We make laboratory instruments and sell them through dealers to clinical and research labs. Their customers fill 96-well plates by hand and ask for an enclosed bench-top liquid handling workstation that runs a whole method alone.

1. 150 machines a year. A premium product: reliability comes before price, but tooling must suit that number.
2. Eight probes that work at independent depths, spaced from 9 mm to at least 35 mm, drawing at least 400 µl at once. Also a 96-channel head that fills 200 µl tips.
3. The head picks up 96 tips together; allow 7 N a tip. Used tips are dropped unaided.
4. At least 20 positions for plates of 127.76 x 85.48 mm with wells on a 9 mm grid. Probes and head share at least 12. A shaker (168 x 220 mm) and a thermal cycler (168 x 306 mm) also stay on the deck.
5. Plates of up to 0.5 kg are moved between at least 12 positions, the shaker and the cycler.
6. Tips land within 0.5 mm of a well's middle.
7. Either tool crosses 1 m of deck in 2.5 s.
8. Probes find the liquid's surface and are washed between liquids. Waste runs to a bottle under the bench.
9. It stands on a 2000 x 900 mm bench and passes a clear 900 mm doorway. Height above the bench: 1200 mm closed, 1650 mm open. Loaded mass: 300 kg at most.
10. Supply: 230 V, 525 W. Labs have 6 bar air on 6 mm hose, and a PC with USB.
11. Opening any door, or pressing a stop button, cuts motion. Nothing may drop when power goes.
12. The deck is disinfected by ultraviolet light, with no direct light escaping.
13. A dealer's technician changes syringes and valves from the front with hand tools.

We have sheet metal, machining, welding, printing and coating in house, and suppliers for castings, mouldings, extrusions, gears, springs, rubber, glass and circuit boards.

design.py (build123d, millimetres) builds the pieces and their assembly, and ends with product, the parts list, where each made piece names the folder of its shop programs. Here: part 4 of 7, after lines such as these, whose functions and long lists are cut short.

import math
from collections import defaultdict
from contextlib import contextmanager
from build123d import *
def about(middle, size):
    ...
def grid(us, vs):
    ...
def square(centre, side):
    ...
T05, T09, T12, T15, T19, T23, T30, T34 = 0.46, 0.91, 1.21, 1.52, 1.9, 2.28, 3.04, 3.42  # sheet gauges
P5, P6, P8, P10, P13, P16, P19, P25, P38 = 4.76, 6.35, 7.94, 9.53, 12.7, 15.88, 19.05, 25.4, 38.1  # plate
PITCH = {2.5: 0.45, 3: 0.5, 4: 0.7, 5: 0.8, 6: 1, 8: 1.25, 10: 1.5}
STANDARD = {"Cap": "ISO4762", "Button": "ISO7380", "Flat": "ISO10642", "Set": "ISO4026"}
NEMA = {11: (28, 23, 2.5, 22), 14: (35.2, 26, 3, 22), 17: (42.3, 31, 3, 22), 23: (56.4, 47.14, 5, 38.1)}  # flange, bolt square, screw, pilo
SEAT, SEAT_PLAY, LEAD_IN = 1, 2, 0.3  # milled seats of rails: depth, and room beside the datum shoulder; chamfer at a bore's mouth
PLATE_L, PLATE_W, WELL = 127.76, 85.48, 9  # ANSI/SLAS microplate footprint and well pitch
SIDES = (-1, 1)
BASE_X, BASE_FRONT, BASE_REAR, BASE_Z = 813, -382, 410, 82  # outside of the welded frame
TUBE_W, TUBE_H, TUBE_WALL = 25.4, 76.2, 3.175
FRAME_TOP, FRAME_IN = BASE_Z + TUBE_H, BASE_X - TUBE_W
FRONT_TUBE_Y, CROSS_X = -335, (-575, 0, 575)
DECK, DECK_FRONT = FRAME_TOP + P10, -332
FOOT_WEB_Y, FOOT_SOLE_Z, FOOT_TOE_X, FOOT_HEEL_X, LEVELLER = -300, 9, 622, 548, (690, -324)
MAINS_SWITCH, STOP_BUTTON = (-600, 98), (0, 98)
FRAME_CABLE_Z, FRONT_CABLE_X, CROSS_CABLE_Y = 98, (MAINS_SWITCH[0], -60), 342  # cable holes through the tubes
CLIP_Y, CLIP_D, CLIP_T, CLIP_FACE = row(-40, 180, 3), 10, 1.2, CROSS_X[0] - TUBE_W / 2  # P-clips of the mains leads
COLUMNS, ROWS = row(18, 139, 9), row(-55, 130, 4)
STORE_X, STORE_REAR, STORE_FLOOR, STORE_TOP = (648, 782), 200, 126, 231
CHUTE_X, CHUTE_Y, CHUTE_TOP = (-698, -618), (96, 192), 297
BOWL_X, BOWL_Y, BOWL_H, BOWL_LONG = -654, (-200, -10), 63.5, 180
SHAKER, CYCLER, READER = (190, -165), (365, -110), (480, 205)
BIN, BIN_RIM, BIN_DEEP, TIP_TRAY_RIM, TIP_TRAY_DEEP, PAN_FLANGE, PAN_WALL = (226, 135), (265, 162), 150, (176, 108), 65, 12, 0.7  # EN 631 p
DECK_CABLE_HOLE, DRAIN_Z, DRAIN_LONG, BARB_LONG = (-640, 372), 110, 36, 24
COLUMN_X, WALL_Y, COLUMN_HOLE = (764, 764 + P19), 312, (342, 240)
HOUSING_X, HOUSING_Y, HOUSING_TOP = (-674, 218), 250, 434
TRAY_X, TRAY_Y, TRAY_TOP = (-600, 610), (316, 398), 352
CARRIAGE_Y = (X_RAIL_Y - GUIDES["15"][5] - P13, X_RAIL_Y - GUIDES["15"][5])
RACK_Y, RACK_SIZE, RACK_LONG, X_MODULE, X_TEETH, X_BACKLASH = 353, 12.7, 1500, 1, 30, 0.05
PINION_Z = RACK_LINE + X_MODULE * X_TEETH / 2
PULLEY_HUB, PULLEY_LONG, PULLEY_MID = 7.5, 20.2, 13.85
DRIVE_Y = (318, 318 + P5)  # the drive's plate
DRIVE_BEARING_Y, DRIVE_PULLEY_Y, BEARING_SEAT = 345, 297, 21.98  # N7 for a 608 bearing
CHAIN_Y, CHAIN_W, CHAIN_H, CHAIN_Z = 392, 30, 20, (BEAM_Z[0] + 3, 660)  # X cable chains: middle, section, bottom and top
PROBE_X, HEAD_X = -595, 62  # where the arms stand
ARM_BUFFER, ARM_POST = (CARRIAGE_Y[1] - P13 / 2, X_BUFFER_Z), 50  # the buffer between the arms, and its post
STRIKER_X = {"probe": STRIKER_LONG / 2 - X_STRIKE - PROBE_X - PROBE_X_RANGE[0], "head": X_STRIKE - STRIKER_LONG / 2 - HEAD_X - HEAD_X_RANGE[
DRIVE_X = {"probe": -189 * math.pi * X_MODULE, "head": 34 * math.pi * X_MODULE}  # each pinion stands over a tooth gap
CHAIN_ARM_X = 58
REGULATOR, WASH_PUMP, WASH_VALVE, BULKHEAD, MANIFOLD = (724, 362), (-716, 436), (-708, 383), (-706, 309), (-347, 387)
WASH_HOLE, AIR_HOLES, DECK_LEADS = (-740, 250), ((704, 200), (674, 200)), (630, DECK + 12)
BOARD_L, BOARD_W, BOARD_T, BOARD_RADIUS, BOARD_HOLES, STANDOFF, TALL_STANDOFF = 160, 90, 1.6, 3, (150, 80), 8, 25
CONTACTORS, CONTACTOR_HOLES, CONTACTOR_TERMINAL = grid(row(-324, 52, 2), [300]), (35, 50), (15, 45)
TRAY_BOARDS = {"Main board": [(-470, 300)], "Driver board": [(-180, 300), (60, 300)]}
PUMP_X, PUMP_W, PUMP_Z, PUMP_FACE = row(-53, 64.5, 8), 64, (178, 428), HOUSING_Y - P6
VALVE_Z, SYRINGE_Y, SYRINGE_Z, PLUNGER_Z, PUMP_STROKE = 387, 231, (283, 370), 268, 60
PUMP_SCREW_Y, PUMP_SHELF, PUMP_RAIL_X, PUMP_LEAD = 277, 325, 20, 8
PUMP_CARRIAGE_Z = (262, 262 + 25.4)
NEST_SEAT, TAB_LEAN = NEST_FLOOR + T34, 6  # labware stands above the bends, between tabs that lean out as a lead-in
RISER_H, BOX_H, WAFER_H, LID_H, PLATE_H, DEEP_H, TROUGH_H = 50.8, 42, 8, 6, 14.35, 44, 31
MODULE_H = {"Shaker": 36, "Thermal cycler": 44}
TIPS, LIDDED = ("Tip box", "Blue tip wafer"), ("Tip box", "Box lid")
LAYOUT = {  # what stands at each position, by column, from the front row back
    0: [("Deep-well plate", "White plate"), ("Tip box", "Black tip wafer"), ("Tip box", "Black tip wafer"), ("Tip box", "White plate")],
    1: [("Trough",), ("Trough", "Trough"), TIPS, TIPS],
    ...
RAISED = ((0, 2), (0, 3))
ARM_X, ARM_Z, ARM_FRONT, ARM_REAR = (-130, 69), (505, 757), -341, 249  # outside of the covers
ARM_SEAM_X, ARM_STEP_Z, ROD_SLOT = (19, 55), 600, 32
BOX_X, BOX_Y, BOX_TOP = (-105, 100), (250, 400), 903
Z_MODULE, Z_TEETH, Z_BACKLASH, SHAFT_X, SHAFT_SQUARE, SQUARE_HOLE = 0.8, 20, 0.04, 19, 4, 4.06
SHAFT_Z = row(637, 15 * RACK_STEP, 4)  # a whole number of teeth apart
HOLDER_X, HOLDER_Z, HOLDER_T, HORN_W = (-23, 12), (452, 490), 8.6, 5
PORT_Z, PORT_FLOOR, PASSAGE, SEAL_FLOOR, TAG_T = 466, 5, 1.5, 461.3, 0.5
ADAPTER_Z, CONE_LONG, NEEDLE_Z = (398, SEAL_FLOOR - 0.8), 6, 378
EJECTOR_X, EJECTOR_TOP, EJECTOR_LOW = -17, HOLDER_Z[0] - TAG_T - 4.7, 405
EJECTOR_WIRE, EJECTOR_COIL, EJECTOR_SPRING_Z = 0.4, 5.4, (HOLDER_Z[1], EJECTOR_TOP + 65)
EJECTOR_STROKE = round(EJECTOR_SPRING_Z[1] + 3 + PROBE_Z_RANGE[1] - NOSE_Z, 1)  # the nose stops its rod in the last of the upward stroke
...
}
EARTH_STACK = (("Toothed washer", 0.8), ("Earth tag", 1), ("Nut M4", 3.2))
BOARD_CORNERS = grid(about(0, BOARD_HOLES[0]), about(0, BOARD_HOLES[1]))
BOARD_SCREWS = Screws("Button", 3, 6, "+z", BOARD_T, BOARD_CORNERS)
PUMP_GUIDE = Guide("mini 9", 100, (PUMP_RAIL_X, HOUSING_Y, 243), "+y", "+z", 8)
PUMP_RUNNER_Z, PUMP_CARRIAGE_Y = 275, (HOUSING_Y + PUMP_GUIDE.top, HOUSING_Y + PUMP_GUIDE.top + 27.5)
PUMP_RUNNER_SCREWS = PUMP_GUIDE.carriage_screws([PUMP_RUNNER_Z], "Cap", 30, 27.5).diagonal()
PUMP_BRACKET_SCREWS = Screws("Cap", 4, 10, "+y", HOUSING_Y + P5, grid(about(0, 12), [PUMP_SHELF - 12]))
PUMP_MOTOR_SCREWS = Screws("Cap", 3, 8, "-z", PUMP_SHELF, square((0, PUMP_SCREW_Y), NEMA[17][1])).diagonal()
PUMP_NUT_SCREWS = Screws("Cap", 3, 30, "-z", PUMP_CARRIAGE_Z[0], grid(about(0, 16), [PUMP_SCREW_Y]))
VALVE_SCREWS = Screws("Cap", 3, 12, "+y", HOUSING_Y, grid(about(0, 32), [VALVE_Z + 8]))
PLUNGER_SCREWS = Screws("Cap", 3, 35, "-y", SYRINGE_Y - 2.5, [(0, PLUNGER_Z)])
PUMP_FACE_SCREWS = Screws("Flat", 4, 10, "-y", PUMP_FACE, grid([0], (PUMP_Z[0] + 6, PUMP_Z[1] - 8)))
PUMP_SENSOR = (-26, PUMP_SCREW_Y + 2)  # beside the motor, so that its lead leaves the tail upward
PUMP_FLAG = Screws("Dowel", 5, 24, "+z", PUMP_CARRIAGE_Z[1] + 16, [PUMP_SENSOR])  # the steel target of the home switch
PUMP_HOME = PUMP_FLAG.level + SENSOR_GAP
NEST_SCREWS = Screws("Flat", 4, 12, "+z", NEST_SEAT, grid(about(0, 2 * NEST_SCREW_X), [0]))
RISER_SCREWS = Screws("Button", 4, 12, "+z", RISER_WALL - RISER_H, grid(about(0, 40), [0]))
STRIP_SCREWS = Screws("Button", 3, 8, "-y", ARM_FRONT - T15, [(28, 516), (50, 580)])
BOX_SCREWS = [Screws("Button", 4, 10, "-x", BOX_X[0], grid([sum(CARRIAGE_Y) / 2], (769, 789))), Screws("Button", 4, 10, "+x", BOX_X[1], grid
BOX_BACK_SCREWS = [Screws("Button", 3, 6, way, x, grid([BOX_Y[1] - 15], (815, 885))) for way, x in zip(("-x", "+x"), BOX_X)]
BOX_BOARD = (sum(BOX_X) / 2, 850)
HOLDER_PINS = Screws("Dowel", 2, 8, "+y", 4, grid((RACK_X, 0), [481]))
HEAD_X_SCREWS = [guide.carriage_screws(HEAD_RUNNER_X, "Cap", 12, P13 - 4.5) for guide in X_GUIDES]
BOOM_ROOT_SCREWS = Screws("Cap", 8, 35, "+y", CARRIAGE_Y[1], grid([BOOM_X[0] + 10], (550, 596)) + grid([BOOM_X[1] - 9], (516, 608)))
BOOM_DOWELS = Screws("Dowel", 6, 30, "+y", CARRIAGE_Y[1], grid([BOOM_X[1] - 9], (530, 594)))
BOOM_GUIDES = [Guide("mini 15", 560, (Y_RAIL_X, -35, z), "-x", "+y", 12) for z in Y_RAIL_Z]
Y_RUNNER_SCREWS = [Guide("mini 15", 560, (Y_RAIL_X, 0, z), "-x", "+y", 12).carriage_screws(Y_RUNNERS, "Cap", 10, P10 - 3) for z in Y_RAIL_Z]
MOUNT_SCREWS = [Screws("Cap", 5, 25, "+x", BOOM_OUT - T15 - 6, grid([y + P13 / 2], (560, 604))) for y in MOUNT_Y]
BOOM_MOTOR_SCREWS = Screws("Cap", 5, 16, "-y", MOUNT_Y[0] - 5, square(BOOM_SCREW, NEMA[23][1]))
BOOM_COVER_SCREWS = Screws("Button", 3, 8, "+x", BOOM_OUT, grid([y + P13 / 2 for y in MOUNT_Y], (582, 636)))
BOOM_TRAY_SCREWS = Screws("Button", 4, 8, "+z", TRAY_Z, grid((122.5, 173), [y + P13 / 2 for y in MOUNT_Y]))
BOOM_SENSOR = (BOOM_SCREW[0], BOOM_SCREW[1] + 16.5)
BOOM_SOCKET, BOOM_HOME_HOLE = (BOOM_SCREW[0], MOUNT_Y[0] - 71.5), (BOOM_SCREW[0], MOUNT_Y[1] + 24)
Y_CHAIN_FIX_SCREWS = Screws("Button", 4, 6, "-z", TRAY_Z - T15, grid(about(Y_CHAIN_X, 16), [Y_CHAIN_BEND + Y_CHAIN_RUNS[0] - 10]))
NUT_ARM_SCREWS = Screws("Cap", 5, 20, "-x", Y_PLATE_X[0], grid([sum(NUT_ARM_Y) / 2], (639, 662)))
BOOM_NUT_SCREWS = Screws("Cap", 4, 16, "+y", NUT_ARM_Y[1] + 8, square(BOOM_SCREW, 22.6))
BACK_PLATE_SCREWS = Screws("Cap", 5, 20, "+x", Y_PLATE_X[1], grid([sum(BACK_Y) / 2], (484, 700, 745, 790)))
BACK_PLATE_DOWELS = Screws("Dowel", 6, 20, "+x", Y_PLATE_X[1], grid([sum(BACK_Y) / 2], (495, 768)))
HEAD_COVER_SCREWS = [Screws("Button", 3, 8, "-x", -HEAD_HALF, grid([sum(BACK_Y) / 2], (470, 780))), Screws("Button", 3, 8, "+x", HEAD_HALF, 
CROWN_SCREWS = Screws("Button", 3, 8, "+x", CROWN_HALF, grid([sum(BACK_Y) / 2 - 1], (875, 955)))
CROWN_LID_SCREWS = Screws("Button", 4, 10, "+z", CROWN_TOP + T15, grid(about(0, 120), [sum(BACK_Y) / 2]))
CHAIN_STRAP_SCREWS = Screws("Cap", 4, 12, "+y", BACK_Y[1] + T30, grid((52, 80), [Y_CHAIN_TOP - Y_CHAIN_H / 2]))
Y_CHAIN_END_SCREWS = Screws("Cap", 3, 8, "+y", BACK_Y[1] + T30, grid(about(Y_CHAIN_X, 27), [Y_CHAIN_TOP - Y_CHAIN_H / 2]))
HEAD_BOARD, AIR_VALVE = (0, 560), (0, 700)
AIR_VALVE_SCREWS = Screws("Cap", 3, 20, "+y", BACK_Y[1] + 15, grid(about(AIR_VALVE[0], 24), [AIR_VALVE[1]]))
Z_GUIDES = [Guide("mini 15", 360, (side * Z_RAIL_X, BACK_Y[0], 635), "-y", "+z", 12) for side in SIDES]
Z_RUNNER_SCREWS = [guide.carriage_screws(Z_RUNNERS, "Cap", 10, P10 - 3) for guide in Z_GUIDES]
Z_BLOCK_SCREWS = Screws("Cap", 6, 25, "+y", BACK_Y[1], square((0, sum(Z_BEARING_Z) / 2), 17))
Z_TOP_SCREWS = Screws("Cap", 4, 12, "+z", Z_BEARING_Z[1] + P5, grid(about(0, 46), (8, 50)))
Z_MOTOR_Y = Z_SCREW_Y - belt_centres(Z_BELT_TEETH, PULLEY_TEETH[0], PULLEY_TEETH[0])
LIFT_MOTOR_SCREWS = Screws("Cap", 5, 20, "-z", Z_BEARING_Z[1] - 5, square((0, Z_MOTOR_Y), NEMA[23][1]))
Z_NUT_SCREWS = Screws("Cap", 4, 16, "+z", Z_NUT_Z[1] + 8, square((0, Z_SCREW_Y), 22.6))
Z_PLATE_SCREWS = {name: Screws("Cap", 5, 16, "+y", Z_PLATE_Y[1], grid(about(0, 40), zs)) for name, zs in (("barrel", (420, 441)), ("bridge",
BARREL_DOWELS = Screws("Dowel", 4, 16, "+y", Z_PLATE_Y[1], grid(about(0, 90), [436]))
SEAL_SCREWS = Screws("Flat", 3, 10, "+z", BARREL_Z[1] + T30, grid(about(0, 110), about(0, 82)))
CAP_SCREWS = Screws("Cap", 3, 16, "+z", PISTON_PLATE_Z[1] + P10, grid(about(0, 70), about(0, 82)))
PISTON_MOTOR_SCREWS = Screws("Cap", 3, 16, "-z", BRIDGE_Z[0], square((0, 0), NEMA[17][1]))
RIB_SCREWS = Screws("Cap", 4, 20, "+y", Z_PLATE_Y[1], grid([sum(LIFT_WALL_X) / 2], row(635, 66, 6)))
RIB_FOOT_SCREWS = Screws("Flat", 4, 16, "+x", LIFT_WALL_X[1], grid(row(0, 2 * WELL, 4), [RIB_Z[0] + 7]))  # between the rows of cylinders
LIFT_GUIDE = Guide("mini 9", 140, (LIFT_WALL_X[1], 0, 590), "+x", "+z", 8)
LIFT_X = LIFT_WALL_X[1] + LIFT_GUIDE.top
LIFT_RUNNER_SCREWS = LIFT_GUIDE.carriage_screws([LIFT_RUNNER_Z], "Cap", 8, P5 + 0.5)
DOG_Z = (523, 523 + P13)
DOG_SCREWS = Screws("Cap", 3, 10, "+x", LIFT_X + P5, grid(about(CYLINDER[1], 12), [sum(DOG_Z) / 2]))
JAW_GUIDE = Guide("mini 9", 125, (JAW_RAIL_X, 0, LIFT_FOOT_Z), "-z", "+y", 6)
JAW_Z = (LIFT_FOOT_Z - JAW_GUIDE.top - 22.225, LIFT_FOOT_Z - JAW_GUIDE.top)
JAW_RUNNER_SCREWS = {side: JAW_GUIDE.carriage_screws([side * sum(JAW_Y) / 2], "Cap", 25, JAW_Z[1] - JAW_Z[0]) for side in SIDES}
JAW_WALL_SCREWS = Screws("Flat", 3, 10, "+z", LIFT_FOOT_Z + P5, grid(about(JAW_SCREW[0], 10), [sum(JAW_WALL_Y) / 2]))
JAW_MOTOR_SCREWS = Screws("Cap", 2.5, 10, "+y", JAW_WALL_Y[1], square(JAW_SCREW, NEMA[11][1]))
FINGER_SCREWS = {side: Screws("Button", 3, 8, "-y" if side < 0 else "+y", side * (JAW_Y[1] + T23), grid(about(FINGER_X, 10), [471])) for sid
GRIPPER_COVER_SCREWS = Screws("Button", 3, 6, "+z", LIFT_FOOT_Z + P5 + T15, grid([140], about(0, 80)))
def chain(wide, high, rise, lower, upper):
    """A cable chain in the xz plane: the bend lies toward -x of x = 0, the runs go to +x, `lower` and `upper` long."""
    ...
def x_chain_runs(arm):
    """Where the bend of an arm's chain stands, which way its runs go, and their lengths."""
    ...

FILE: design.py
def make_nose_strip():
    low, high, step = ARM_SEAM_X[0] + 1, ARM_SEAM_X[1] + 1, ARM_STEP_Z - 1
    with BuildPart() as strip:
        prism("y", [(low, ARM_Z[0]), (ARM_X[1], ARM_Z[0]), (ARM_X[1], ARM_Z[1]), (high, ARM_Z[1]), (high, step), (low, step)], (ARM_FRONT - T15, ARM_FRONT), radius=2)
        clear(STRIP_SCREWS)
    return strip.part


def make_board_box():
    with BuildPart() as box:
        fold("y", [(BOX_X[0], ARM_Z[1] + 1), (BOX_X[0], BOX_TOP), (BOX_X[1], BOX_TOP), (BOX_X[1], 650)], T15, BOX_Y)
        block((BOX_X[1] - T15, BOX_X[1]), (CARRIAGE_Y[1] + 6, BOX_Y[1]), (650, 668), CUT)  # passes over the beam and its rack
        clear(*BOX_SCREWS, *BOX_BACK_SCREWS)
    return box.part


def make_box_back():
    left, right, back = BOX_X[0] + T15, BOX_X[1] - T15, BOX_Y[1] - 2
    with BuildPart() as plate:
        fold("z", [(left, back - 22), (left, back), (right, back), (right, back - 22)], T15, (796, BOX_TOP - 4))
        bore("y", 3, [(BOX_BOARD[0] + u, BOX_BOARD[1] + v) for u, v in BOARD_CORNERS], (back - T15, back))
        tap(*BOX_BACK_SCREWS)
    return plate.part

# ================================ Head arm ================================
def make_head_carriage_plate():
    left, right = HEAD_PLATE_X, BOOM_OUT - T15
    with BuildPart() as plate:
        prism("y", [(left, ARM_Z[0]), (right, ARM_Z[0]), (right, TRAY_Z - 3), (98, TRAY_Z - 3), (98, 795), (left, 795)], HEAD_PLATE_Y, radius=5)
        panel("y", (20, 70), (665, 770), HEAD_PLATE_Y, CUT, 10)
        bore("x", 6, [ARM_BUFFER], (left, left + 15.5))
        clear(*HEAD_X_SCREWS, sunk=P19)
        clear(BOOM_ROOT_SCREWS)
        ream(BOOM_DOWELS)
        tap(DRIVE_SCREWS.moved(DRIVE_X["head"] - HEAD_X), through=2)
        tap(STRIKER_SCREWS.moved(STRIKER_X["head"]), through=8)
    return plate.part


def make_hexagon_post(d, flats, long):
    with BuildPart() as post:
        polygons("z", 6, flats, [(0, 0)], (0, long))
        boss("z", d, [(0, 0)], (-2 * d, 0))
        bore("z", d, [(0, 0)], (long - 2.5 * d, long))
    return post.part


def make_boom():
    span = (BOOM_FRONT, HEAD_PLATE_Y[0])
    with BuildPart() as boom:
        block(BOOM_X, span, BOOM_BEAM_Z)
        for z, guide in zip(Y_RAIL_Z, BOOM_GUIDES):
            block((BOOM_X[0], Y_RAIL_X), span, seat_limits(z, guide.width), CUT)
        tap(BOOM_ROOT_SCREWS, *MOUNT_SCREWS, *(guide.screws for guide in BOOM_GUIDES))
        ream(BOOM_DOWELS)
    return boom.part


def make_boom_mount(end):
    """The plates that carry the Y screw: its motor at the front, its bush at the rear.."""
    through, out, top = (MOUNT_Y[end], MOUNT_Y[end] + P13), BOOM_OUT - T15, TRAY_Z - T15
    with BuildPart() as mount:
        prism("y", [(BOOM_X[0], BOOM_BEAM_Z[1]), (BOOM_X[1], BOOM_BEAM_Z[1]), (BOOM_X[1], 548), (out, 548), (out, top), (BOOM_X[0], top)], through)
        bore("y", 7, [(BOOM_X[1], BOOM_BEAM_Z[1])], through)  # relief for the boom's corner
        bore("y", 9 if end else NEMA[23][3] + 0.4, [BOOM_SCREW], through)
        if end:
            bore("y", 5, [BOOM_SENSOR], through)
        else:
            tap(BOOM_MOTOR_SCREWS)
        clear(MOUNT_SCREWS[end], sunk=7)
        tap(BOOM_COVER_SCREWS, BOOM_TRAY_SCREWS)
    return mount.part


def make_boom_cover():
    front = HEAD_Y + HEAD_FRONT
    with BuildPart() as cover:
        fold("z", [(HEAD_HALF + 1, front), (BOOM_OUT, front), (BOOM_OUT, CARRIAGE_Y[1])], T15, BOOM_Z)
        block((HEAD_HALF, BOOM_OUT - 14), (front, front + T15), (TRAY_Z + 3, BOOM_Z[1]), CUT)
        clear(BOOM_COVER_SCREWS)
    return cover.part


def make_boom_tray():
    with BuildPart() as tray:
        panel("z", (HEAD_HALF + 6, BOOM_OUT - T15 - 0.5), (HEAD_Y + HEAD_FRONT + 4, CARRIAGE_Y[1]), (TRAY_Z - T15, TRAY_Z), radius=3)
        bore("z", 20, [BOOM_SOCKET, BOOM_HOME_HOLE], (TRAY_Z - T15, TRAY_Z))  # leads of the Y motor and of its home switch
        clear(BOOM_TRAY_SCREWS, Y_CHAIN_FIX_SCREWS)
    return tray.part


def make_boom_chain():
    (lower, upper), rise = Y_CHAIN_RUNS, Y_CHAIN_TOP - TRAY_Z
    with BuildPart() as links:
        chain(Y_CHAIN_W, Y_CHAIN_H, rise, lower, upper)
        block((lower - 20, lower), about(0, Y_CHAIN_W), (0, 5))  # fixed end
        bore("z", 4, grid([lower - 10], about(0, 16)), (0, 5))
    return links.part


def make_boom_chain_bracket():  # the moving end
    z, through = Y_CHAIN_TOP - Y_CHAIN_H / 2, (BACK_Y[1] - 8, BACK_Y[1])
    with BuildPart() as bracket:
        block(about(Y_CHAIN_X, Y_CHAIN_W), through, about(z, Y_CHAIN_H))
        bore("y", 22, [(Y_CHAIN_X, z)], through)
        tap(Y_CHAIN_END_SCREWS)
    return bracket.part


def make_chain_strap():
    z = Y_CHAIN_TOP - Y_CHAIN_H / 2
    with BuildPart() as strap:
        panel("y", (42, Y_CHAIN_X + 21), about(z, 28), (BACK_Y[1], BACK_Y[1] + T30), radius=4)
        panel("y", about(Y_CHAIN_X, 18), about(z, 21), (BACK_Y[1], BACK_Y[1] + T30), CUT, 4)
        clear(CHAIN_STRAP_SCREWS, Y_CHAIN_END_SCREWS)
    return strap.part


def make_y_plate():
    with BuildPart() as plate:
        prism("x", [(-78, Y_PLATE_LOW), (72, Y_PLATE_LOW), (72, 476), (BACK_Y[1], 476), (BACK_Y[1], HEAD_Z[1]), (-78, HEAD_Z[1])], Y_PLATE_X, radius=5)
        clear(*Y_RUNNER_SCREWS, sunk=4)
        clear(NUT_ARM_SCREWS, BACK_PLATE_SCREWS)
        ream(BACK_PLATE_DOWELS)
        tap(HEAD_COVER_SCREWS[1], through=4)
    return plate.part


def make_nut_arm():
    with BuildPart() as arm:
        block((Y_PLATE_X[1], BOOM_SCREW[0] + 21), NUT_ARM_Y, about(BOOM_SCREW[1], 44.45))
        bore("y", 24.5, [BOOM_SCREW], NUT_ARM_Y)
        tap(NUT_ARM_SCREWS, BOOM_NUT_SCREWS)
    return arm.part


def make_back_plate():
    crown, left, low, step = CROWN_HALF - T15, T15 - HEAD_HALF, HEAD_Z[0] + 5, HEAD_Z[1]
    with BuildPart() as plate:
        prism("y", [(left, low), (Y_PLATE_X[0], low), (Y_PLATE_X[0], step + 4), (crown, step + 12), (crown, CROWN_TOP), (-crown, CROWN_TOP), (-crown, step - 3), (left, step - 14)], BACK_Y, radius=7, only=[2, 3, 4, 5, 6, 7])
        panel("y", about(0, 44), (625, 675), BACK_Y, CUT, 10)
        panel("y", about(0, 44), (730, 835), BACK_Y, CUT, 10)
        panel("y", about(0, 140), (910, 955), BACK_Y, CUT, 10)  # leads and air to the moving head
        bore("y", 3, [(HEAD_BOARD[0] + u, HEAD_BOARD[1] + v) for u, v in BOARD_CORNERS], BACK_Y)
        bore("y", 5, [Z_SENSOR], BACK_Y)
        clear(Z_BLOCK_SCREWS)
        ream(BACK_PLATE_DOWELS)
        tap(BACK_PLATE_SCREWS, HEAD_COVER_SCREWS[0], *CROWN_SCREWS.both(), CROWN_LID_SCREWS)
        tap(CHAIN_STRAP_SCREWS, AIR_VALVE_SCREWS, *(guide.screws for guide in Z_GUIDES), through=8)
    return plate.part


def make_head_cover():
    with BuildPart() as cover:
        fold("z", [(-HEAD_HALF, BACK_Y[1]), (-HEAD_HALF, HEAD_FRONT), (HEAD_HALF, HEAD_FRONT), (HEAD_HALF, -55)], T15, HEAD_Z)
        block((HEAD_HALF - T15, HEAD_HALF), (-GRIPPER_HALF - 2, -55), (HEAD_Z[0], Y_PLATE_LOW), CUT)  # the gripper passes here
        bore("y", 4, [(72, 463)], (HEAD_FRONT, HEAD_FRONT + T15))
        clear(*HEAD_COVER_SCREWS)
    return cover.part


def make_crown():
    with BuildPart() as crown:
        fold("z", [(-CROWN_HALF, BACK_Y[1] - 0.5), (-CROWN_HALF, HEAD_FRONT + 2), (CROWN_HALF, HEAD_FRONT + 2), (CROWN_HALF, CROWN_SEAM_Y)], T15, (HEAD_Z[1] + 1, CROWN_TOP))
        clear(CROWN_SCREWS.mirrored())
    return crown.part


def make_crown_lid():  # closes the crown's top and right side
    top = CROWN_TOP + T15
    with BuildPart() as lid:
        fold("y", [(0, top), (CROWN_HALF, top), (CROWN_HALF, HEAD_Z[1] + 1)], T15, (CROWN_SEAM_Y + 0.5, BACK_Y[1]))
        block((-CROWN_HALF, CROWN_HALF - 2 * T15 - 0.5), (HEAD_FRONT + 2, BACK_Y[1]), (CROWN_TOP, top))
        clear(CROWN_LID_SCREWS, CROWN_SCREWS)
    return lid.part


def make_board_guard():
    with BuildPart() as guard:
        panel("z", about(0, BOARD_L + 8), about(0, BOARD_W + 8), (BOARD_T - T15, BOARD_T), radius=4)
        clear(BOARD_SCREWS)
    return guard.part


def make_air_valve():  # its closed centre holds the gripper where it is when the drives are cut
    with BuildPart() as valve:
        block(about(AIR_VALVE[0], 100), (BACK_Y[1], BACK_Y[1] + 15), about(AIR_VALVE[1], 22))
        boss("z", 8, grid(about(AIR_VALVE[0], 10), [BACK_Y[1] + 8]), about(AIR_VALVE[1], 40))
        clear(AIR_VALVE_SCREWS)
    return valve.part


# ---- Head Z axis
def make_z_bearing_block():  # a pair of angular contact bearings takes the thrust either way; the motor plate clamps their outer rings
    with BuildPart() as housing:
        block(about(0, 60), (-2, BACK_Y[0]), Z_BEARING_Z)
        bore("z", 21, [(0, Z_SCREW_Y)], Z_BEARING_Z)
        bore("z", Z_SEAT, [(0, Z_SCREW_Y)], (Z_BEARING_Z[1] - 2 * Z_RING, Z_BEARING_Z[1]))
        lead_in(Z_SEAT, "+z", Z_BEARING_Z[1], [(0, Z_SCREW_Y)])
        tap(Z_BLOCK_SCREWS, Z_TOP_SCREWS)
    return housing.part


def make_z_motor_plate():
    through = (Z_BEARING_Z[1], Z_BEARING_Z[1] + P5)
    with BuildPart() as plate:
        panel("z", about(0, 66), (Z_MOTOR_Y - 33, 62), through, radius=5)
        motor_slots("z", (0, Z_MOTOR_Y), LIFT_MOTOR_SCREWS, 1, through)
        bore("z", 21.5, [(0, Z_SCREW_Y)], through)
        clear(Z_TOP_SCREWS)
    return plate.part


def make_z_screw():  # its end steps down: journal of 10 and thread M10 x 1, then 8 for the pulley
    shoulder, step, top = Z_BEARING_Z[1] - 2 * Z_RING, Z_BEARING_Z[1] + 5.75, Z_BEARING_Z[1] + 26
    with BuildPart() as screw:
        turned([(0, 608), (5.5, 608), (6, 608.5), (6, shoulder), (5, shoulder), (5, step), (4, step), (4, top - 0.5), (3.5, top), (0, top)])
        block(about(0, 8), (3.5, 4), (top - 8, top), CUT)
    return screw.part


def make_z_nut_block():
    with BuildPart() as holder:
        block(about(0, 54), (Z_PLATE_Y[0] - 50.8, Z_PLATE_Y[0]), Z_NUT_Z)
        bore("z", 24.5, [(0, Z_SCREW_Y)], Z_NUT_Z)
        tap(Z_PLATE_SCREWS["nut"], Z_NUT_SCREWS)
    return holder.part


def make_z_plate():
    half = [(BARREL_HALF, BARREL_Z[0] + 2), (BARREL_HALF, RIB_Z[0] - 7), (LIFT_WALL_X[1] + 2, RIB_Z[0] + 5), (LIFT_WALL_X[1] + 2, RIB_Z[1] + 3)]
    with BuildPart() as plate:
        prism("y", half + [(-x, z) for x, z in half[::-1]], Z_PLATE_Y, radius=7)
        panel("y", about(0, 56), (575, 640), Z_PLATE_Y, CUT, 10)
        panel("y", about(0, 40), (660, 780), Z_PLATE_Y, CUT, 10)
        clear(*Z_RUNNER_SCREWS, sunk=4)
        clear(*Z_PLATE_SCREWS.values(), *RIB_SCREWS.both())
        ream(BARREL_DOWELS)
    return plate.part


def z_rib():
    """The two ribs make a channel of the Z plate, and take the tip-loading force from the sides of the cylinder block up to the runners."""
    back, (low, top), (foot, middle, tip) = Z_PLATE_Y[0], RIB_Z, RIB_DEEP
    prism("x", [(back, low), (back - foot, low), (back - foot, low + 25), (back - middle, low + 70), (back - middle, LIFT_RUNNER_Z + 30), (back - tip, top), (back, top)], LIFT_WALL_X, radius=7, only=range(2, 6))
    tap(RIB_SCREWS)
    clear(RIB_FOOT_SCREWS)


def make_z_rib():
    with BuildPart() as rib:
        z_rib()
        handed(-1)
    return rib.part


# ---- 96-channel head
def make_cylinder_block():
    low, top = BARREL_Z
    with BuildPart() as barrel:
        block(about(0, 2 * BARREL_HALF), (BARREL_FRONT, Z_PLATE_Y[0]), BARREL_Z)
        bore("z", 6, PISTON_RODS, (top - 10, top))
        bore("z", 4, STRIP_RODS, BARREL_Z)
        bore("z", 7.6, STRIP_RODS, (STRIP_SPRING_Z[0], top))
        tap(Z_PLATE_SCREWS["barrel"], SEAL_SCREWS, *RIB_FOOT_SCREWS.both())
        ream(BARREL_DOWELS)
        with BuildPart(mode=Mode.PRIVATE) as cylinder:  # with the mandrel's seat below and the seal's above
            turned([(0, low), (1.75 + LEAD_IN, low), (1.75, low + LEAD_IN), (1.75, low + 12), (1.7, low + 12), (1.7, top - SEAL_DEEP), (SEAL_SEAT / 2, top - SEAL_DEEP), (SEAL_SEAT / 2, top), (0, top)])
        with Locations(*CHANNELS):
            add(cylinder.part, mode=CUT)
    return barrel.part


def make_mandrel():  # its cone takes a 200 microlitre tip; z = 0 is its shoulder
    tip = MANDREL_TIP - BARREL_Z[0]
    with BuildPart() as mandrel:
        turned([(1, tip), (2.1, tip), (2.5, tip + 6), (2.5, 0), (1.765, 0), (1.765, 4.5), (1.6, 5), (1, 5)])
    return mandrel.part


def make_o_ring(inner):  # of cord 1, with the flats that it takes when squeezed
    with BuildPart() as seal:
        with BuildSketch(Plane.XZ), Locations((inner / 2 + 0.5, 0)):
            RegularPolygon(0.5, 8, major_radius=False, rotation=22.5)
        revolve(axis=Axis.Z)
    return seal.part


def make_seal_plate():
    through = (BARREL_Z[1], BARREL_Z[1] + T30)
    with BuildPart() as plate:
        panel("z", about(0, 2 * BARREL_HALF), about(0, -2 * BARREL_FRONT), through, radius=3)
        bore("z", 6.3, PISTON_RODS, through)
        pad("z", slot_field(16, 7.6, [(side * (BARREL_HALF - 1.5), 0) for side in SIDES]), through, CUT)
        clear(SEAL_SCREWS)
        bore("z", 3.3, CHANNELS, through)
    return plate.part


def make_piston():  # 7.07 square millimetres over a stroke of 29 give 205 microlitres
    top, r = PISTON_PLATE_Z[1] - PISTON_LOW - 0.03, PISTON_D / 2
    with BuildPart() as piston:
        turned([(0, 0), (r - 0.3, 0), (r, 0.6), (r, top - PISTON_HEAD), (2.5, top - PISTON_HEAD), (2.5, top), (0, top)])
    return piston.part


def make_piston_plate():
    with BuildPart() as plate:
        panel("z", about(0, 2 * BARREL_HALF - 2), about(0, 97), PISTON_PLATE_Z, radius=4)
        bore("z", 9, PISTON_RODS, PISTON_PLATE_Z)
        tap(CAP_SCREWS)
        bore("z", 3.2, CHANNELS, PISTON_PLATE_Z)
        bore("z", 5.3, CHANNELS, (PISTON_PLATE_Z[1] - 2, PISTON_PLATE_Z[1]))
    return plate.part


def make_piston_bush():  # guides the piston plate, and meets the bridge at the top of the stroke
    long, seat = BRIDGE_Z[0] - PISTON_PLATE_Z[0] - PISTON_RANGE[1], 4.515
    with BuildPart() as bush:
        turned([(3.015, 0), (4.2, 0), (seat, 0.8), (seat, P8), (4.4, P8 + 0.5), (4.4, long - 0.3), (4.1, long), (3.015, long)])
    return bush.part


def make_piston_cap():
    through = (PISTON_PLATE_Z[1], PISTON_PLATE_Z[1] + P10)
    with BuildPart() as cap:
        panel("z", about(0, 112), about(0, 97), through, radius=4)
        bore("z", 9.3, PISTON_RODS, through)
        bore("z", 6, [(0, 0)], through)
        clear(CAP_SCREWS)
    return cap.part


def make_bridge():
    x, y = CYLINDER
    with BuildPart() as bridge:
        prism("z", [(-40, Z_PLATE_Y[0]), (-40, BARREL_FRONT - 2), (x - 26, BARREL_FRONT - 2), (x - 14, y - 14), (x + 13, y - 14), (x + 13, y + 20), (BARREL_HALF - 2, y + 34), (BARREL_HALF - 2, Z_PLATE_Y[0])], BRIDGE_Z, radius=7, only=range(1, 7))
        bore("z", NEMA[17][3] + 0.5, [(0, 0)], BRIDGE_Z)
        bore("z", 16, [CYLINDER], BRIDGE_Z)
        bore("z", 5, [PISTON_SENSOR], BRIDGE_Z)
        bore("z", 6, PISTON_RODS, (BRIDGE_Z[0], BRIDGE_Z[0] + 6))
        clear(PISTON_MOTOR_SCREWS)
        tap(Z_PLATE_SCREWS["bridge"])
    return bridge.part


def make_piston_screw():
    with BuildPart() as screw:
        turned([(0, -8), (3, -8), (3, 0), (4, 0), (4, 115), (0, 115)])
    return screw.part


def make_stripper_plate():
    """Its underside is stepped, so that it pushes the tips off sixteen at a time, and it ends level with the mandrels."""
    low, top = BARREL_Z[0] - P8, BARREL_Z[0]
    with BuildPart() as plate:
        panel("z", about(0, 2 * BARREL_HALF), about(0, 84), (low, top), radius=4)
        for k in range(1, 6):
            block(about(0, 2 * WELL * (6 - k)), about(0, 84), (low, low + k * STRIP_STEP), CUT)
        for side in SIDES:
            prism("y", [(side * (BARREL_HALF - STRIP_BEVEL), low), (side * BARREL_HALF, low), (side * BARREL_HALF, low + STRIP_BEVEL)], about(0, 84), CUT)
        bore("z", 3, STRIP_RODS, (low, top))
        bore("z", 5.4, CHANNELS, (low, top))
    return plate.part


def make_stripper_spring():
    with BuildPart() as spring:
        boss("z", STRIP_COIL, [(0, 0)], (0, STRIP_SPRING_Z[1] - STRIP_SPRING_Z[0]))
        bore("z", STRIP_COIL - 2 * STRIP_WIRE, [(0, 0)], (0, STRIP_SPRING_Z[1] - STRIP_SPRING_Z[0]))
    return spring.part


# ---- Gripper
def make_lift_wall():  # the Z plate's right rib, which carries the lift's rail and its two end switches
    with BuildPart() as wall:
        z_rib()
        tap(LIFT_GUIDE.screws, through=5)
        bore("x", 5, LIFT_SENSORS, LIFT_WALL_X)
    return wall.part


def make_lift_arm():
    half, leg = GRIPPER_HALF - 3.5, (LIFT_X, LIFT_X + P5)
    with BuildPart() as arm:
        fold("y", [(LIFT_X, LIFT_RUNNER_Z + 15), (LIFT_X, LIFT_FOOT_Z), (BOOM_OUT - 4, LIFT_FOOT_Z)], P5, (CYLINDER[1] - 13, half))
        prism("x", [(CYLINDER[1] - 13, 540), (-20, LIFT_RUNNER_Z + 15), (CYLINDER[1] - 13, LIFT_RUNNER_Z + 15)], leg, CUT)
        prism("x", [(half, 540), (20, LIFT_RUNNER_Z + 15), (half, LIFT_RUNNER_Z + 15)], leg, CUT)
        block((HEAD_HALF - 4, BOOM_OUT), (CYLINDER[1] - 13, -half), (LIFT_FOOT_Z, LIFT_FOOT_Z + P5), CUT)
        bore("z", 5, [JAW_SENSOR], (LIFT_FOOT_Z, LIFT_FOOT_Z + P5))
        clear(LIFT_RUNNER_SCREWS, DOG_SCREWS, JAW_WALL_SCREWS)
        tap(JAW_GUIDE.screws, GRIPPER_COVER_SCREWS)
    return arm.part


def make_lift_dog():
    with BuildPart() as dog:
        block((CYLINDER[0] - 8, LIFT_X), about(CYLINDER[1], 22.225), DOG_Z)
        bore("z", 6, [CYLINDER], DOG_Z)
        tap(DOG_SCREWS)
    return dog.part


def make_lift_cylinder():  # ISO 6432, bore 12; z = 0 is the shoulder of its nose
    with BuildPart() as cylinder:
        turned([(3.03, -17), (8, -17), (8, 0), (10, 0), (10, 16), (7, 16), (7, 134), (10, 134), (10, 150), (0, 150), (0, 140), (6, 140), (6, 8), (3.03, 8)])
        boss("y", 7, grid([0], (8, 142)), (7, 20))
    return cylinder.part


def make_lift_rod():
    low = DOG_Z[0] + 0.5 - BRIDGE_Z[1]
    with BuildPart() as rod:
        turned([(0, low), (3, low), (3, 108), (5.97, 108), (5.97, 116), (0, 116)])
    return rod.part

def make_jaw_wall():
    with BuildPart() as wall:
        block(about(JAW_SCREW[0], 31.75), JAW_WALL_Y, (JAW_SCREW[1] - 16, LIFT_FOOT_Z))
        bore("y", NEMA[11][3] + 0.5, [JAW_SCREW], JAW_WALL_Y)
        clear(JAW_MOTOR_SCREWS)
        tap(JAW_WALL_SCREWS)
    return wall.part


def make_jaw_rotor():  # a left-hand and a right-hand screw on one shaft
    with BuildPart() as rotor:
        boss("z", 5, [(0, 0)], about(-JAW_WALL_Y[0], 2 * JAW_Y[1] + 8))
    return rotor.part


def make_jaw():
    with BuildPart() as jaw:
        block((JAW_SCREW[0] - 9, JAW_RAIL_X + 12), JAW_Y, JAW_Z)
        bore("y", 10, [JAW_SCREW], JAW_Y)
        bore("y", 3, FINGER_SCREWS[1].centres, JAW_Y)
        clear(JAW_RUNNER_SCREWS[1])
    return jaw.part


def make_finger():  # flat, so that its pad grips labware that lies on anything
    def corners(side):
        return [(FINGER_X + side * half, z) for half, z in ((FINGER_W / 2, FINGER_LOW), (FINGER_W / 2, 445), (11, 456), (11, JAW_Z[1] - 2))]

    with BuildPart() as finger:
        prism("y", corners(1) + corners(-1)[::-1], (JAW_Y[1], JAW_Y[1] + T23), radius=2)
        clear(FINGER_SCREWS[1])
    return finger.part


def make_finger_pad():
    with BuildPart() as cushion:
        panel("y", about(FINGER_X, FINGER_W - 5), (FINGER_LOW, FINGER_LOW + 20), (JAW_Y[1] - PAD_T, JAW_Y[1]), radius=2)
    return cushion.part


def make_gripper_cover():
    top, left = LIFT_FOOT_Z + P5 + T15, HEAD_HALF + 0.5
    with BuildPart() as cover:
        fold("x", [(-GRIPPER_HALF, GRIPPER_LOW), (-GRIPPER_HALF, top), (GRIPPER_HALF, top), (GRIPPER_HALF, GRIPPER_LOW)], T15, (left, BOOM_OUT - 2 * T15 - 0.4))
        fold("y", [(left, top), (BOOM_OUT, top), (BOOM_OUT, FINGER_LOW + DEEP_H + 4)], T15, about(0, 2 * (GRIPPER_HALF - 2 * T15 - 0.4)))  # clears a deep-well plate
        bore("z", 6, [JAW_SENSOR], (top - T15, top))
        clear(GRIPPER_COVER_SCREWS)
    return cover.part


# ================================ Assembly ================================
HERE = Location()


class Plan:
    """Each copy's place and body, the joins and joints, and the order of assembly."""

    def __init__(self):
        self.places, self.bodies, self.standards = defaultdict(list), defaultdict(list, frame=[]), {}
        self.order, self.joins, self.joints, self.couples, self.loops, self.drives, self.cables = [], [], [], [], [], [], []
        self.datum, self.body, self.steps = HERE, "frame", self.order

    @contextmanager
    def on(self, body=None, datum=HERE):
        before = self.body, self.datum
        self.body, self.datum = body or self.body, self.datum * datum
        yield
        self.body, self.datum = before

    @contextmanager
    def group(self, name, way, travel):
        outer, self.steps = self.steps, []
        yield
        outer.append({"group": name, "steps": self.steps})
        self.steps = outer
        self.step(["@" + name], way, travel)

    def point(self, at):
        return [round(v, 3) for v in (self.datum * Pos(Vector(at))).position]

    def way(self, way):
        return [round(v, 4) for v in (self.datum * Pos(Vector(WAYS.get(way, way)))).position - self.datum.position]

    def step(self, names, way, travel):
        """`way` is where the copies come from, or a list of moves from their place outward."""
        how = {"path": [self.way(move) for move in way]} if isinstance(way, list) else {"from": self.way(way), "travel": travel}
        self.steps.append({"put": names, **(how if self.steps else {})})

    def copy(self, piece, place=HERE, body=None):
        self.places[piece].append(self.datum * place)
        name = f"{piece}-{len(self.places[piece])}"
        self.bodies[body or self.body].append(name)
        return name

    def put(self, piece, way="+z", place=HERE, travel=60, body=None, join=None):
        """One copy, or one for each of a list of places; `join` is (other copy, kind)."""
        names = [self.copy(piece, at, body) for at in (place if isinstance(place, list) else [place])]
        self.step(names, way, travel)
        self.joins += [[name, *join] for name in names if join]
        return names if isinstance(place, list) else names[0]

    def unit(self, parts, way, place=HERE, travel=60):
        """The parts of a bought unit, as (piece, body) or (piece, body, place), in one step."""
        names = [self.copy(piece, at[0] if at else place, body) for piece, body, *at in parts]
        self.step(names, way, travel)
        return names

    def fasten(self, *patterns, body=None, travel=0):
        for s in patterns:
            piece = f"{s.kind} screw M{s.d}x{s.length}"
            self.standards[piece] = f"{STANDARD[s.kind]} M{s.d}x{s.length}"
            names = self.put(piece, s.way, s.places, travel or s.length + 2, body)
        return names

    def pin(self, dowels, holder):
        piece = f"Dowel {dowels.d}x{dowels.length}"
        self.standards[piece] = f"ISO2338 {dowels.d}x{dowels.length}"
        return self.put(piece, dowels.way, [at * Pos(0, 0, -dowels.length) for at in dowels.places], dowels.length + 2, join=(holder, "press"))

    def joint(self, name, kind, on, at, axis, **more):
        self.joints.append({"name": name, "type": kind, "on": on, "moves": name, "at": self.point(at), "axis": self.way(axis), **more})

    def couple(self, follows, drive, between, **more):
        self.couples.append({"follows": follows, "drive": drive, "between": list(between), **more})

    def drive(self, joint, by, rated, peak, speed, **more):
        self.drives.append({"joint": joint, "by": list(by), "rated": rated, "peak": peak, "speed": speed, **more})

    def copies(self, piece, shape):
        return [type(shape)(shape.wrapped.Moved(place.wrapped)) for place in self.places[piece]]


def made(name, material, finish, **more):
    return {name: {"folder": name.lower().replace(" ", "_"), "material": material, "finish": finish, **more}}


def bought(name, sold_as, material, finish, grams, *threads, **more):
    return {name: {"bought": sold_as, "material": material, "finish": finish, "grams": grams, **({"threads": list(threads)} if threads else {}), **more}}


def thread(d, start, end, male=False, pitch=None):
    return {"male": male, "d": d, "pitch": pitch or PITCH[d], "from": list(start), "to": list(end)}


def tapped(screws, start, end):
    """The threads that a pattern of screws finds in a bought part, between two levels."""
    return [thread(screws.d, spot(screws.axis, c, start), spot(screws.axis, c, end)) for c in screws.centres]


def guide_set(name, guide, rail_grams, carriage_grams):
    sold_as = f"profile rail and carriage {guide.size}, {guide.length} long"
    holes = [thread(guide.d, (u, v, guide.top), (u, v, guide.top - guide.deep)) for u, v in grid(about(0, guide.grid[0]), about(0, guide.grid[1]))]
    return bought(name + " rail", sold_as, "bearing steel", "ground steel", rail_grams) | bought(name + " runner", sold_as, "bearing steel", "ground steel", carriage_grams, *holes)


def motor_set(name, size, sold_as, case_grams, rotor_grams, *rotor_threads):
    holes = [thread(NEMA[size][2], (u, v, 0), (u, v, -4.5)) for u, v in square((0, 0), NEMA[size][1]) if size < 23]
    return bought(name + " motor", sold_as, "laminated steel", "black paint", case_grams, *holes) | bought(name + " rotor", sold_as, "stainless steel 304", "ground steel", rotor_grams, *rotor_threads)


ALU, BENT_ALU, PROFILE, STEEL, TUBE, STAINLESS, TURNED = "aluminium 6061-T6", "aluminium 5052-H32", "aluminium 6063-T6", "steel DC01", "mild steel S235", "stainless steel 304", "stainless steel 303"
BLACK, ANODISED, PALE, BRIGHT = "#17181c paint", "#202226 anodised aluminium", "#e4e6e8 paint", "stainless steel"
plan = Plan()
put, unit, fasten, pin = plan.put, plan.unit, plan.fasten, plan.pin


def sided(side, s):
    return s if side > 0 else s.mirrored()


def line(bush, holder, at, way):
    put(bush, way, pose(at, way), 28, join=(holder, "press"))


def bolt(screws, grip, stack=(("Washer M5", 1), ("Nut M5", 4.7))):
    """Screws, and behind what they grip a stack of pieces with their thicknesses."""
    fasten(screws)
    back = ("+" if screws.out < 0 else "-") + screws.axis
    for piece, thick in stack:
        put(piece, back, [pose(spot(screws.axis, c, screws.level - screws.out * grip), back) for c in screws.centres], 12)
        grip += thick


HAND = {-1: "Left", 1: "Right"}
OUTWARD, INWARD = {-1: "-x", 1: "+x"}, {-1: "+x", 1: "-x"}

# ---- Base: the tubes are MIG welded in a jig
front_tube = put("Front tube")
cross_tubes = put("Cross tube", "+y", [Pos(x - CROSS_X[2], 0, 0) for x in CROSS_X], join=(front_tube, "weld"))
rear_tube = put("Rear tube", "+y")
plan.joins += [[tube, rear_tube, "weld"] for tube in cross_tubes]
for side in SIDES:
    side_tube = put(f"{HAND[side]} side tube", OUTWARD[side], join=(front_tube, "weld"))
    seat = put("Column seat", "-z", HERE if side > 0 else Pos(0, 0, 2 * FRAME_TOP - P25) * Rot(0, 180, 0), 70, join=(side_tube, "weld"))
    plan.joins += [[side_tube, rear_tube, "weld"], [seat, rear_tube, "weld"]]
for x in FRONT_CABLE_X:
    line("Tube bush", front_tube, (x, FRONT_TUBE_Y, FRAME_CABLE_Z), "-y")
line("Tube bush", cross_tubes[0], (CROSS_X[0] - TUBE_W / 2, CROSS_CABLE_Y, FRAME_CABLE_Z), "-x")
put("P-clip", "-x", [Pos(CLIP_FACE, y, FRAME_CABLE_Z) for y in CLIP_Y], 20)
fasten(CLIP_SCREWS)
bolt(*EARTH_STUDS["frame"], EARTH_STACK)
deck = put("Deck")
line("Deck bush", deck, (*DECK_CABLE_HOLE, DECK), "+z")
fasten(*DECK_SIDE_SCREWS.both(), DECK_CROSS_SCREWS, DECK_REAR_SCREWS)
put("Wash bowl", "+z", [Pos(BOWL_X, y, DECK) for y in BOWL_Y], 20)
fasten(BOWL_SCREWS, travel=120)
put("Drain barb", "-z", [Pos(BOWL_X, y, DECK) for y in BOWL_Y], 30)
put("Drain union", "-x", [pose((-BASE_X, y, DRAIN_Z), "-x") for y in BOWL_Y], DRAIN_LONG + 5)
put("Port nut M16", "+x", [pose((-FRAME_IN, y, DRAIN_Z), "+x") for y in BOWL_Y], 20)
for side, column in zip(SIDES, put("Column", "+z", [Pos(-sum(COLUMN_X), 0, 0), HERE])):
    line("Column bush", column, spot("x", COLUMN_HOLE, side * COLUMN_X[0]), INWARD[side])
fasten(*COLUMN_SCREWS.both())
with plan.group("front skin", "-y", 60):
    skin = put("Front skin")
    put("Mains switch", "-y", pose(spot("y", MAINS_SWITCH, BASE_FRONT), "-y"), 25, join=(skin, "snap"))
    put("Stop button", "-y", pose(spot("y", STOP_BUTTON, BASE_FRONT), "-y"), 40)
    put("Button nut", "+y", pose(spot("y", STOP_BUTTON, BASE_FRONT + T15), "+y"), 40)
    bolt(*EARTH_STUDS["skin"], EARTH_STACK)
fasten(SKIN_SCREWS)
put("Apron")
fasten(APRON_SCREWS)
for corner, turn in (("front", HERE), ("rear", HALF_TURN)):
    for side in SIDES:
        with plan.on(datum=turn):
            with plan.group(f"{corner} foot {HAND[side]}", "-z", 40):
                put(f"{HAND[side]} foot")
                put("Levelling foot", "-z", Pos(side * LEVELLER[0], LEVELLER[1], 0), 40)
                put("Nut M10", "+z", Pos(side * LEVELLER[0], LEVELLER[1], FOOT_SOLE_Z + P5), 30)
            fasten(sided(side, FOOT_SCREWS))
            put(f"{HAND[side]} skirt", (side, -1, 0))
            fasten(sided(side, SKIRT_SIDE_SCREWS), sided(side, SKIRT_FACE_SCREWS))
plan.standards.update({"Nut M10": "ISO4035 M10", "Nut M4": "ISO4032 M4", "Nut M5": "ISO4032 M5", "Washer M5": "ISO7089 M5"})


def lay(name, guide):
    put(name + " rail", guide.up, guide.place, 30)
    fasten(guide.screws)


# ---- Beam, rails and rack
put("Beam")
fasten(*BEAM_SCREWS.both())
for guide in X_GUIDES:
    lay("X", guide)
x_rack = put("X rack")
fasten(RACK_SCREWS)
put("Chain tray", "+y")
fasten(CHAIN_TRAY_SCREWS)
put("Home sensor", "-y", [pose((side * X_SENSOR[0], X_HOME, X_SENSOR[1]), "+y") for side in SIDES], 30)
put("Pressure switch", "-z", travel=20)
fasten(PRESSURE_SWITCH_SCREWS, travel=40)

# ---- Rear wall, pump housing and syringe pumps
with plan.group("rear wall", "-y", 80):
    wall = put("Rear wall")
    put("Tube duct", "-y")
    for at in (DECK_LEADS, WASH_HOLE, *AIR_HOLES):
        line("Wall bush", wall, spot("y", at, WALL_FACE), "-y")
    put("Air regulator", "-y")
    put("Wash pump", "-y", pose(spot("y", WASH_PUMP, WALL_FACE), "-y"))
    put("Wash valve", "-y", [pose(spot("y", at, WALL_FACE), "-y") for at in (WASH_VALVE, BULKHEAD)])
    fasten(DUCT_SCREWS, REGULATOR_SCREWS, WASH_PUMP_SCREWS, WASH_VALVE_SCREWS)
fasten(*WALL_SCREWS.both())
with plan.group("pump housing", "-y", 80):
    put("Pump housing")
    put("Manifold", "-y", pose(spot("y", MANIFOLD, HOUSING_Y), "-y"))
    put("Trunking")
    put("Service plate", "-y")
    fasten(MANIFOLD_SCREWS, TRUNKING_SCREWS, SERVICE_SCREWS)
fasten(HOUSING_SCREWS)
for k, x in enumerate(PUMP_X, 1):
    name, screw = f"syringe {k}", f"syringe {k} screw"
    with plan.on(datum=Pos(x, 0, 0)):
        with plan.group(f"pump {k}", "-y", 70):
            put("Pump face")
            lay("Pump", PUMP_GUIDE)
            put("Pump runner", "+z", PUMP_GUIDE.carriage(PUMP_RUNNER_Z), 40, name)
            put("Valve", "-y")
            fasten(VALVE_SCREWS)
            with plan.group(f"pump drive {k}", "+y", 70):
                put("Pump bracket")
                put("Home sensor", "-z", Pos(*PUMP_SENSOR, PUMP_HOME), 30)
                motor = unit([("Pump motor", "frame"), ("Pump rotor", screw)], "+z", pose((0, PUMP_SCREW_Y, PUMP_SHELF + P5), "-z"), 140)
                fasten(PUMP_MOTOR_SCREWS)
                nut = put("Pump nut", "-z", Pos(0, PUMP_SCREW_Y, PUMP_CARRIAGE_Z[1]), 100, name)
                with plan.on(name), plan.group(f"pump carriage {k}", "-z", 100):
                    pin(PUMP_FLAG, put("Pump carriage"))
                fasten(PUMP_NUT_SCREWS, body=name)
            fasten(PUMP_BRACKET_SCREWS)
            fasten(PUMP_RUNNER_SCREWS, body=name)
            unit([("Syringe", "frame"), ("Plunger", name)], "-z", Pos(0, SYRINGE_Y, 0), 15)
            put("Plunger spacer", "-z", pose((0, SYRINGE_Y + 2.5, PLUNGER_Z), "+y"), 20, name)
            fasten(PLUNGER_SCREWS, body=name)
        fasten(PUMP_FACE_SCREWS)
        plan.joint(name, "slide", "frame", (PUMP_RAIL_X, HOUSING_Y + 5, PUMP_RUNNER_Z), "+z", range=[-PUMP_STROKE, 0])
        plan.joint(screw, "hinge", "frame", (0, PUMP_SCREW_Y, PUMP_SHELF + 10), "+z")
        plan.couple(screw, name, [motor[1], nut], ratio=-360 / PUMP_LEAD, unit=True)
        plan.drive(name, motor, 100, 160, 60)


def mount_board(piece, place, standoff="Standoff", high=STANDOFF, screws=True):
    """A board on four standoffs that stand on z = 0 of the place."""
    with plan.on(datum=place):
        put(standoff, "+z", [Pos(u, v, 0) for u, v in BOARD_CORNERS], 10)
        with plan.on(datum=Pos(0, 0, high)):
            put(piece, "+z", travel=15)
            if screws:
                fasten(BOARD_SCREWS)


with plan.group("electronics", [(0, 0, 3), (0, 110, 0)], 0):
    tray = put("Electronics tray")
    plan.standards["Clinch nut M4"] = "CLINCH M4"
    put("Clinch nut M4", "-y", [pose(spot("y", at, TRAY_Y[0]), "-y") for at in CONTACTOR_SCREWS.centres], 10, join=(tray, "press"))
    put("Motor supply")
    put("Logic supply")
    fasten(SUPPLY_SCREWS)
    bolt(*EARTH_STUDS["tray"], EARTH_STACK)
    put("Contactor", "+y", [pose(spot("y", at, TRAY_Y[0] + T15), "+y", "-x") for at in CONTACTORS], 20)
    fasten(CONTACTOR_SCREWS)
    for piece, centres in TRAY_BOARDS.items():
        for centre in centres:
            mount_board(piece, pose(spot("y", centre, TRAY_Y[0] + T15), "+y", "-x"))
fasten(TRAY_SCREWS)


def x_drive(arm):
    """Motor, 3:1 belt and pinion on one plate behind the arm's carriage plate, and the arm's cable chain."""
    name, motor_side, pinion_side = f"{arm} x", f"{arm} x motor", f"{arm} x pinion"
    bend, way, _, _ = x_chain_runs(arm)
    with plan.on(name, Pos(DRIVE_X[arm], 0, 0)):
        on_pinion, on_motor = (pose((0, DRIVE_PULLEY_Y, z), "+y", "+z") for z in (PINION_Z, X_MOTOR_Z))
        with plan.group(f"{arm} x drive", "+z", 150):
            put("Drive plate")
            with plan.group(f"{arm} x bearings", "+y", 60):
                housing = put("Bearing housing", place=pose((0, DRIVE_Y[1], PINION_Z), "+y"))
                rings = [unit([("Bearing outer ring", name), ("Bearing inner ring", pinion_side)], side, pose((0, y, PINION_Z), "+y"), 12) for side, y in (("-y", DRIVE_Y[1]), ("+y", DRIVE_BEARING_Y - 7))]
                pinion = put("Drive pinion", "+y", on_pinion, 55, pinion_side)
                plan.joins += [join for outer, inner in rings for join in ([outer, housing, "press"], [inner, pinion, "press"])]
            fasten(HOUSING_RING)
            motor = unit([("Axis motor", name, pose((0, DRIVE_Y[1], X_MOTOR_Z), "-y")), ("Axis rotor", motor_side, pose((0, DRIVE_Y[1], X_MOTOR_Z), "-y", "-z"))], "+y")
            bolt(X_MOTOR_SCREWS, 5 + P5)  # left slack until the belt is on
            put("Pulley spacer", "-y", on_pinion * Pos(0, 0, PULLEY_LONG), 30, pinion_side)
            wheels = []
            for piece, place, body in (("Large pulley", on_pinion, pinion_side), ("Small pulley", on_motor, motor_side)):
                wheels.append(put(piece, "-y", place, 25, body))
                with plan.on(body, place):
                    fasten(PULLEY_SCREWS)
            belt = plan.copy("X belt", on_pinion * Pos(0, 0, PULLEY_MID))
            plan.steps.append({"put": [belt], "in_place": "wound"})
            put("Chain arm", "+y", Pos((way - 1) * CHAIN_ARM_X, 0, 0))
            fasten(sided(way, CHAIN_ARM_SCREWS))
            put("Chain bracket", "-z", Pos((way - 1) * CHAIN_ARM_X, 0, 0), 15)
            fasten(sided(way, CHAIN_END_SCREWS))
        put("Drive spacer", "+z", [pose(spot("y", c, CARRIAGE_Y[1]), "+y") for c in DRIVE_SCREWS.centres[1::2]], 30)
        for side, c in zip(("-x", "+x"), DRIVE_SCREWS.centres[::2]):
            put("Drive spacer", side, pose(spot("y", c, CARRIAGE_Y[1]), "+y"), 40)
        fasten(DRIVE_SCREWS)
        plan.joint(pinion_side, "hinge", name, (0, DRIVE_Y[1] + 11, PINION_Z), "+y")
        plan.joint(motor_side, "hinge", name, (0, DRIVE_Y[1] + 5, X_MOTOR_Z), "+y")
    plan.couple(pinion_side, name, [pinion, x_rack], ratio=360 / (math.pi * X_MODULE * X_TEETH))
    plan.couple(motor_side, pinion_side, wheels[::-1], belt=belt)
    plan.drive(name, motor, 150, 240, 600 if arm == "probe" else 500)
    put(f"{arm.title()} chain", "+y", Pos(bend, CHAIN_Y, CHAIN_Z[0]) * Rot(0, 0, 90 - 90 * way), 40)
    fasten(CHAIN_FIX_SCREWS[arm])


def x_striker(arm):
    striker = put("X striker", "+y", Pos(STRIKER_X[arm], 0, 0))
    fasten(STRIKER_SCREWS.moved(STRIKER_X[arm]))
    return striker


def x_chain_set(arm):
    x = x_chain_runs(arm)[2] - 10
    ends = [thread(4, (x, y, 0), (x, y, 5)) for y in about(0, 16)]
    return bought(f"{arm.title()} chain", "cable chain 30 x 20, bend radius 70", "PA6", "black plastic", 260, *ends, flexible=True)


springs, stops, followers = [], [], []

# ---- Deck
HEIGHT = {"Tip box": BOX_H, "Deep-well plate": DEEP_H, "Trough": TROUGH_H, "Blue plate": PLATE_H}


def stack(names, below, z):
    for name in names:
        below = put(name, "+z", Pos(0, 0, z), 32, join=(below, "rests"))
        z += HEIGHT.get(name, 0)


put("Waste cover", travel=30)
put("Tip chute", travel=20)
put("Waste bin", "+z", Pos(*BIN, DECK), BIN_DEEP + 5, join=(deck, "rests"))
tip_tray = put("Tip tray", "-x", Pos(sum(CHUTE_X) / 2, sum(CHUTE_Y) / 2, TIP_TRAY_DEEP), 260)  # on the bench, under the chute
store = put("Tip store", travel=70)
modules = {name: put(name, travel=20) for name in (*MODULE_H, "Barcode reader")}
put("Cycler drawer", "-y", travel=20, join=(modules["Thermal cycler"], "rests"))
fasten(WASTE_SCREWS, CHUTE_SCREWS, STORE_FRONT_SCREWS, STORE_REAR_SCREWS, MODULE_SCREWS)
nests = {}
for column, place in grid(LAYOUT, range(4)):
    raised = (column, place) in RAISED
    with plan.on(datum=Pos(COLUMNS[column], ROWS[place], DECK + raised * RISER_H)):
        if raised:
            put("Riser", travel=20)
            fasten(RISER_SCREWS, travel=RISER_H + 12)
        put("Nest spring", travel=30)
        put("Nest", travel=35)
        nests[column, place] = put("Nest seat", travel=35)
        fasten(NEST_SCREWS, travel=35)
for (column, place), nest in nests.items():
    with plan.on(datum=Pos(COLUMNS[column], ROWS[place], DECK + ((column, place) in RAISED) * RISER_H)):
        stack(LAYOUT[column][place], nest, NEST_SEAT)
for y in ROWS[1:]:
    with plan.on(datum=Pos(sum(STORE_X) / 2, y, STORE_FLOOR + T15)):
        stack(("Tip box", *LIDDED), store, 0)
for name, (x, y), pile in (("Shaker", (SHAKER[0], SHAKER[1] - 60), ["White plate"]), ("Shaker", (SHAKER[0], SHAKER[1] + 60), ["Blue reservoir"]), ("Thermal cycler", (CYCLER[0], CYCLER[1] + 70), ["Blue plate", "White plate"])):
    with plan.on(datum=Pos(x, y, DECK + MODULE_H[name])):
        stack(pile, modules[name], 0)

# ---- Probe arm
CHANNEL = {k: "span" if k == 1 else "probe y" if k == 8 else f"channel {k}" for k in range(1, 9)}


def channel_place(k, y):
    return Pos(0, y, 0) * Rot(0, 0, 180 * (1 - k % 2))


def shaft_of(k):
    return -SHAFT_X if k % 2 else SHAFT_X, SHAFT_Z[(k - 1) // 2]


def probe(k):
    """Holder, rack and tube; the sealed adapter with its needle; and the tip ejector."""
    holder = put("Probe holder")
    rack = put("Probe rack", travel=30)
    tube = put("Probe tube", travel=35)
    spring_pins = put("Spring pin", HOLDER_PINS.way, HOLDER_PINS.places, 10, join=(holder, "press"))
    plan.joins += [[spring_pin, rod, "press"] for spring_pin, rod in zip(spring_pins, (rack, tube))]
    put("Tube fitting", "+x", pose((PORT_FLOOR, 0, PORT_Z), "+x"), 15)
    put("Probe seal", "-z", Pos(0, 0, (ADAPTER_Z[1] + SEAL_FLOOR) / 2), 15)
    with plan.group(f"adapter {k}", "-z", 15):
        adapter = put("Tip adapter")
        nut = put("Nut M5", "+z", Pos(0, 0, EJECTOR_TOP), 20)
        put("Sensing tag", "+z", Pos(0, 0, HOLDER_Z[0]), 15)
        needles[k] = put("Needle", "-z", travel=15, join=(adapter, "glue"))
    name, ends = f"ejector {k}", [plan.point((EJECTOR_X, 0, z)) for z in EJECTOR_SPRING_Z]
    with plan.on(name), plan.group(name, "-z", 75):
        foot = put("Ejector foot")
        put("Ejector sleeve", "-z", travel=10, join=(foot, "glue"))
    springs.append({"copy": put("Ejector spring", "+z", Pos(EJECTOR_X, 0, EJECTOR_SPRING_Z[0]), 25, name), "from": [plan.body, ends[0]], "to": [name, ends[1]]})
    rod = put("Stripper rod", "+z", Pos(EJECTOR_X, 0, EJECTOR_TOP), 75, name)
    plan.joint(name, "slide", plan.body, (EJECTOR_X, 0, PORT_Z), "+z", range=[-EJECTOR_STROKE, 0])
    stops.append({"joint": name, "at": 0, "between": [foot, nut]})
    return rack, rod
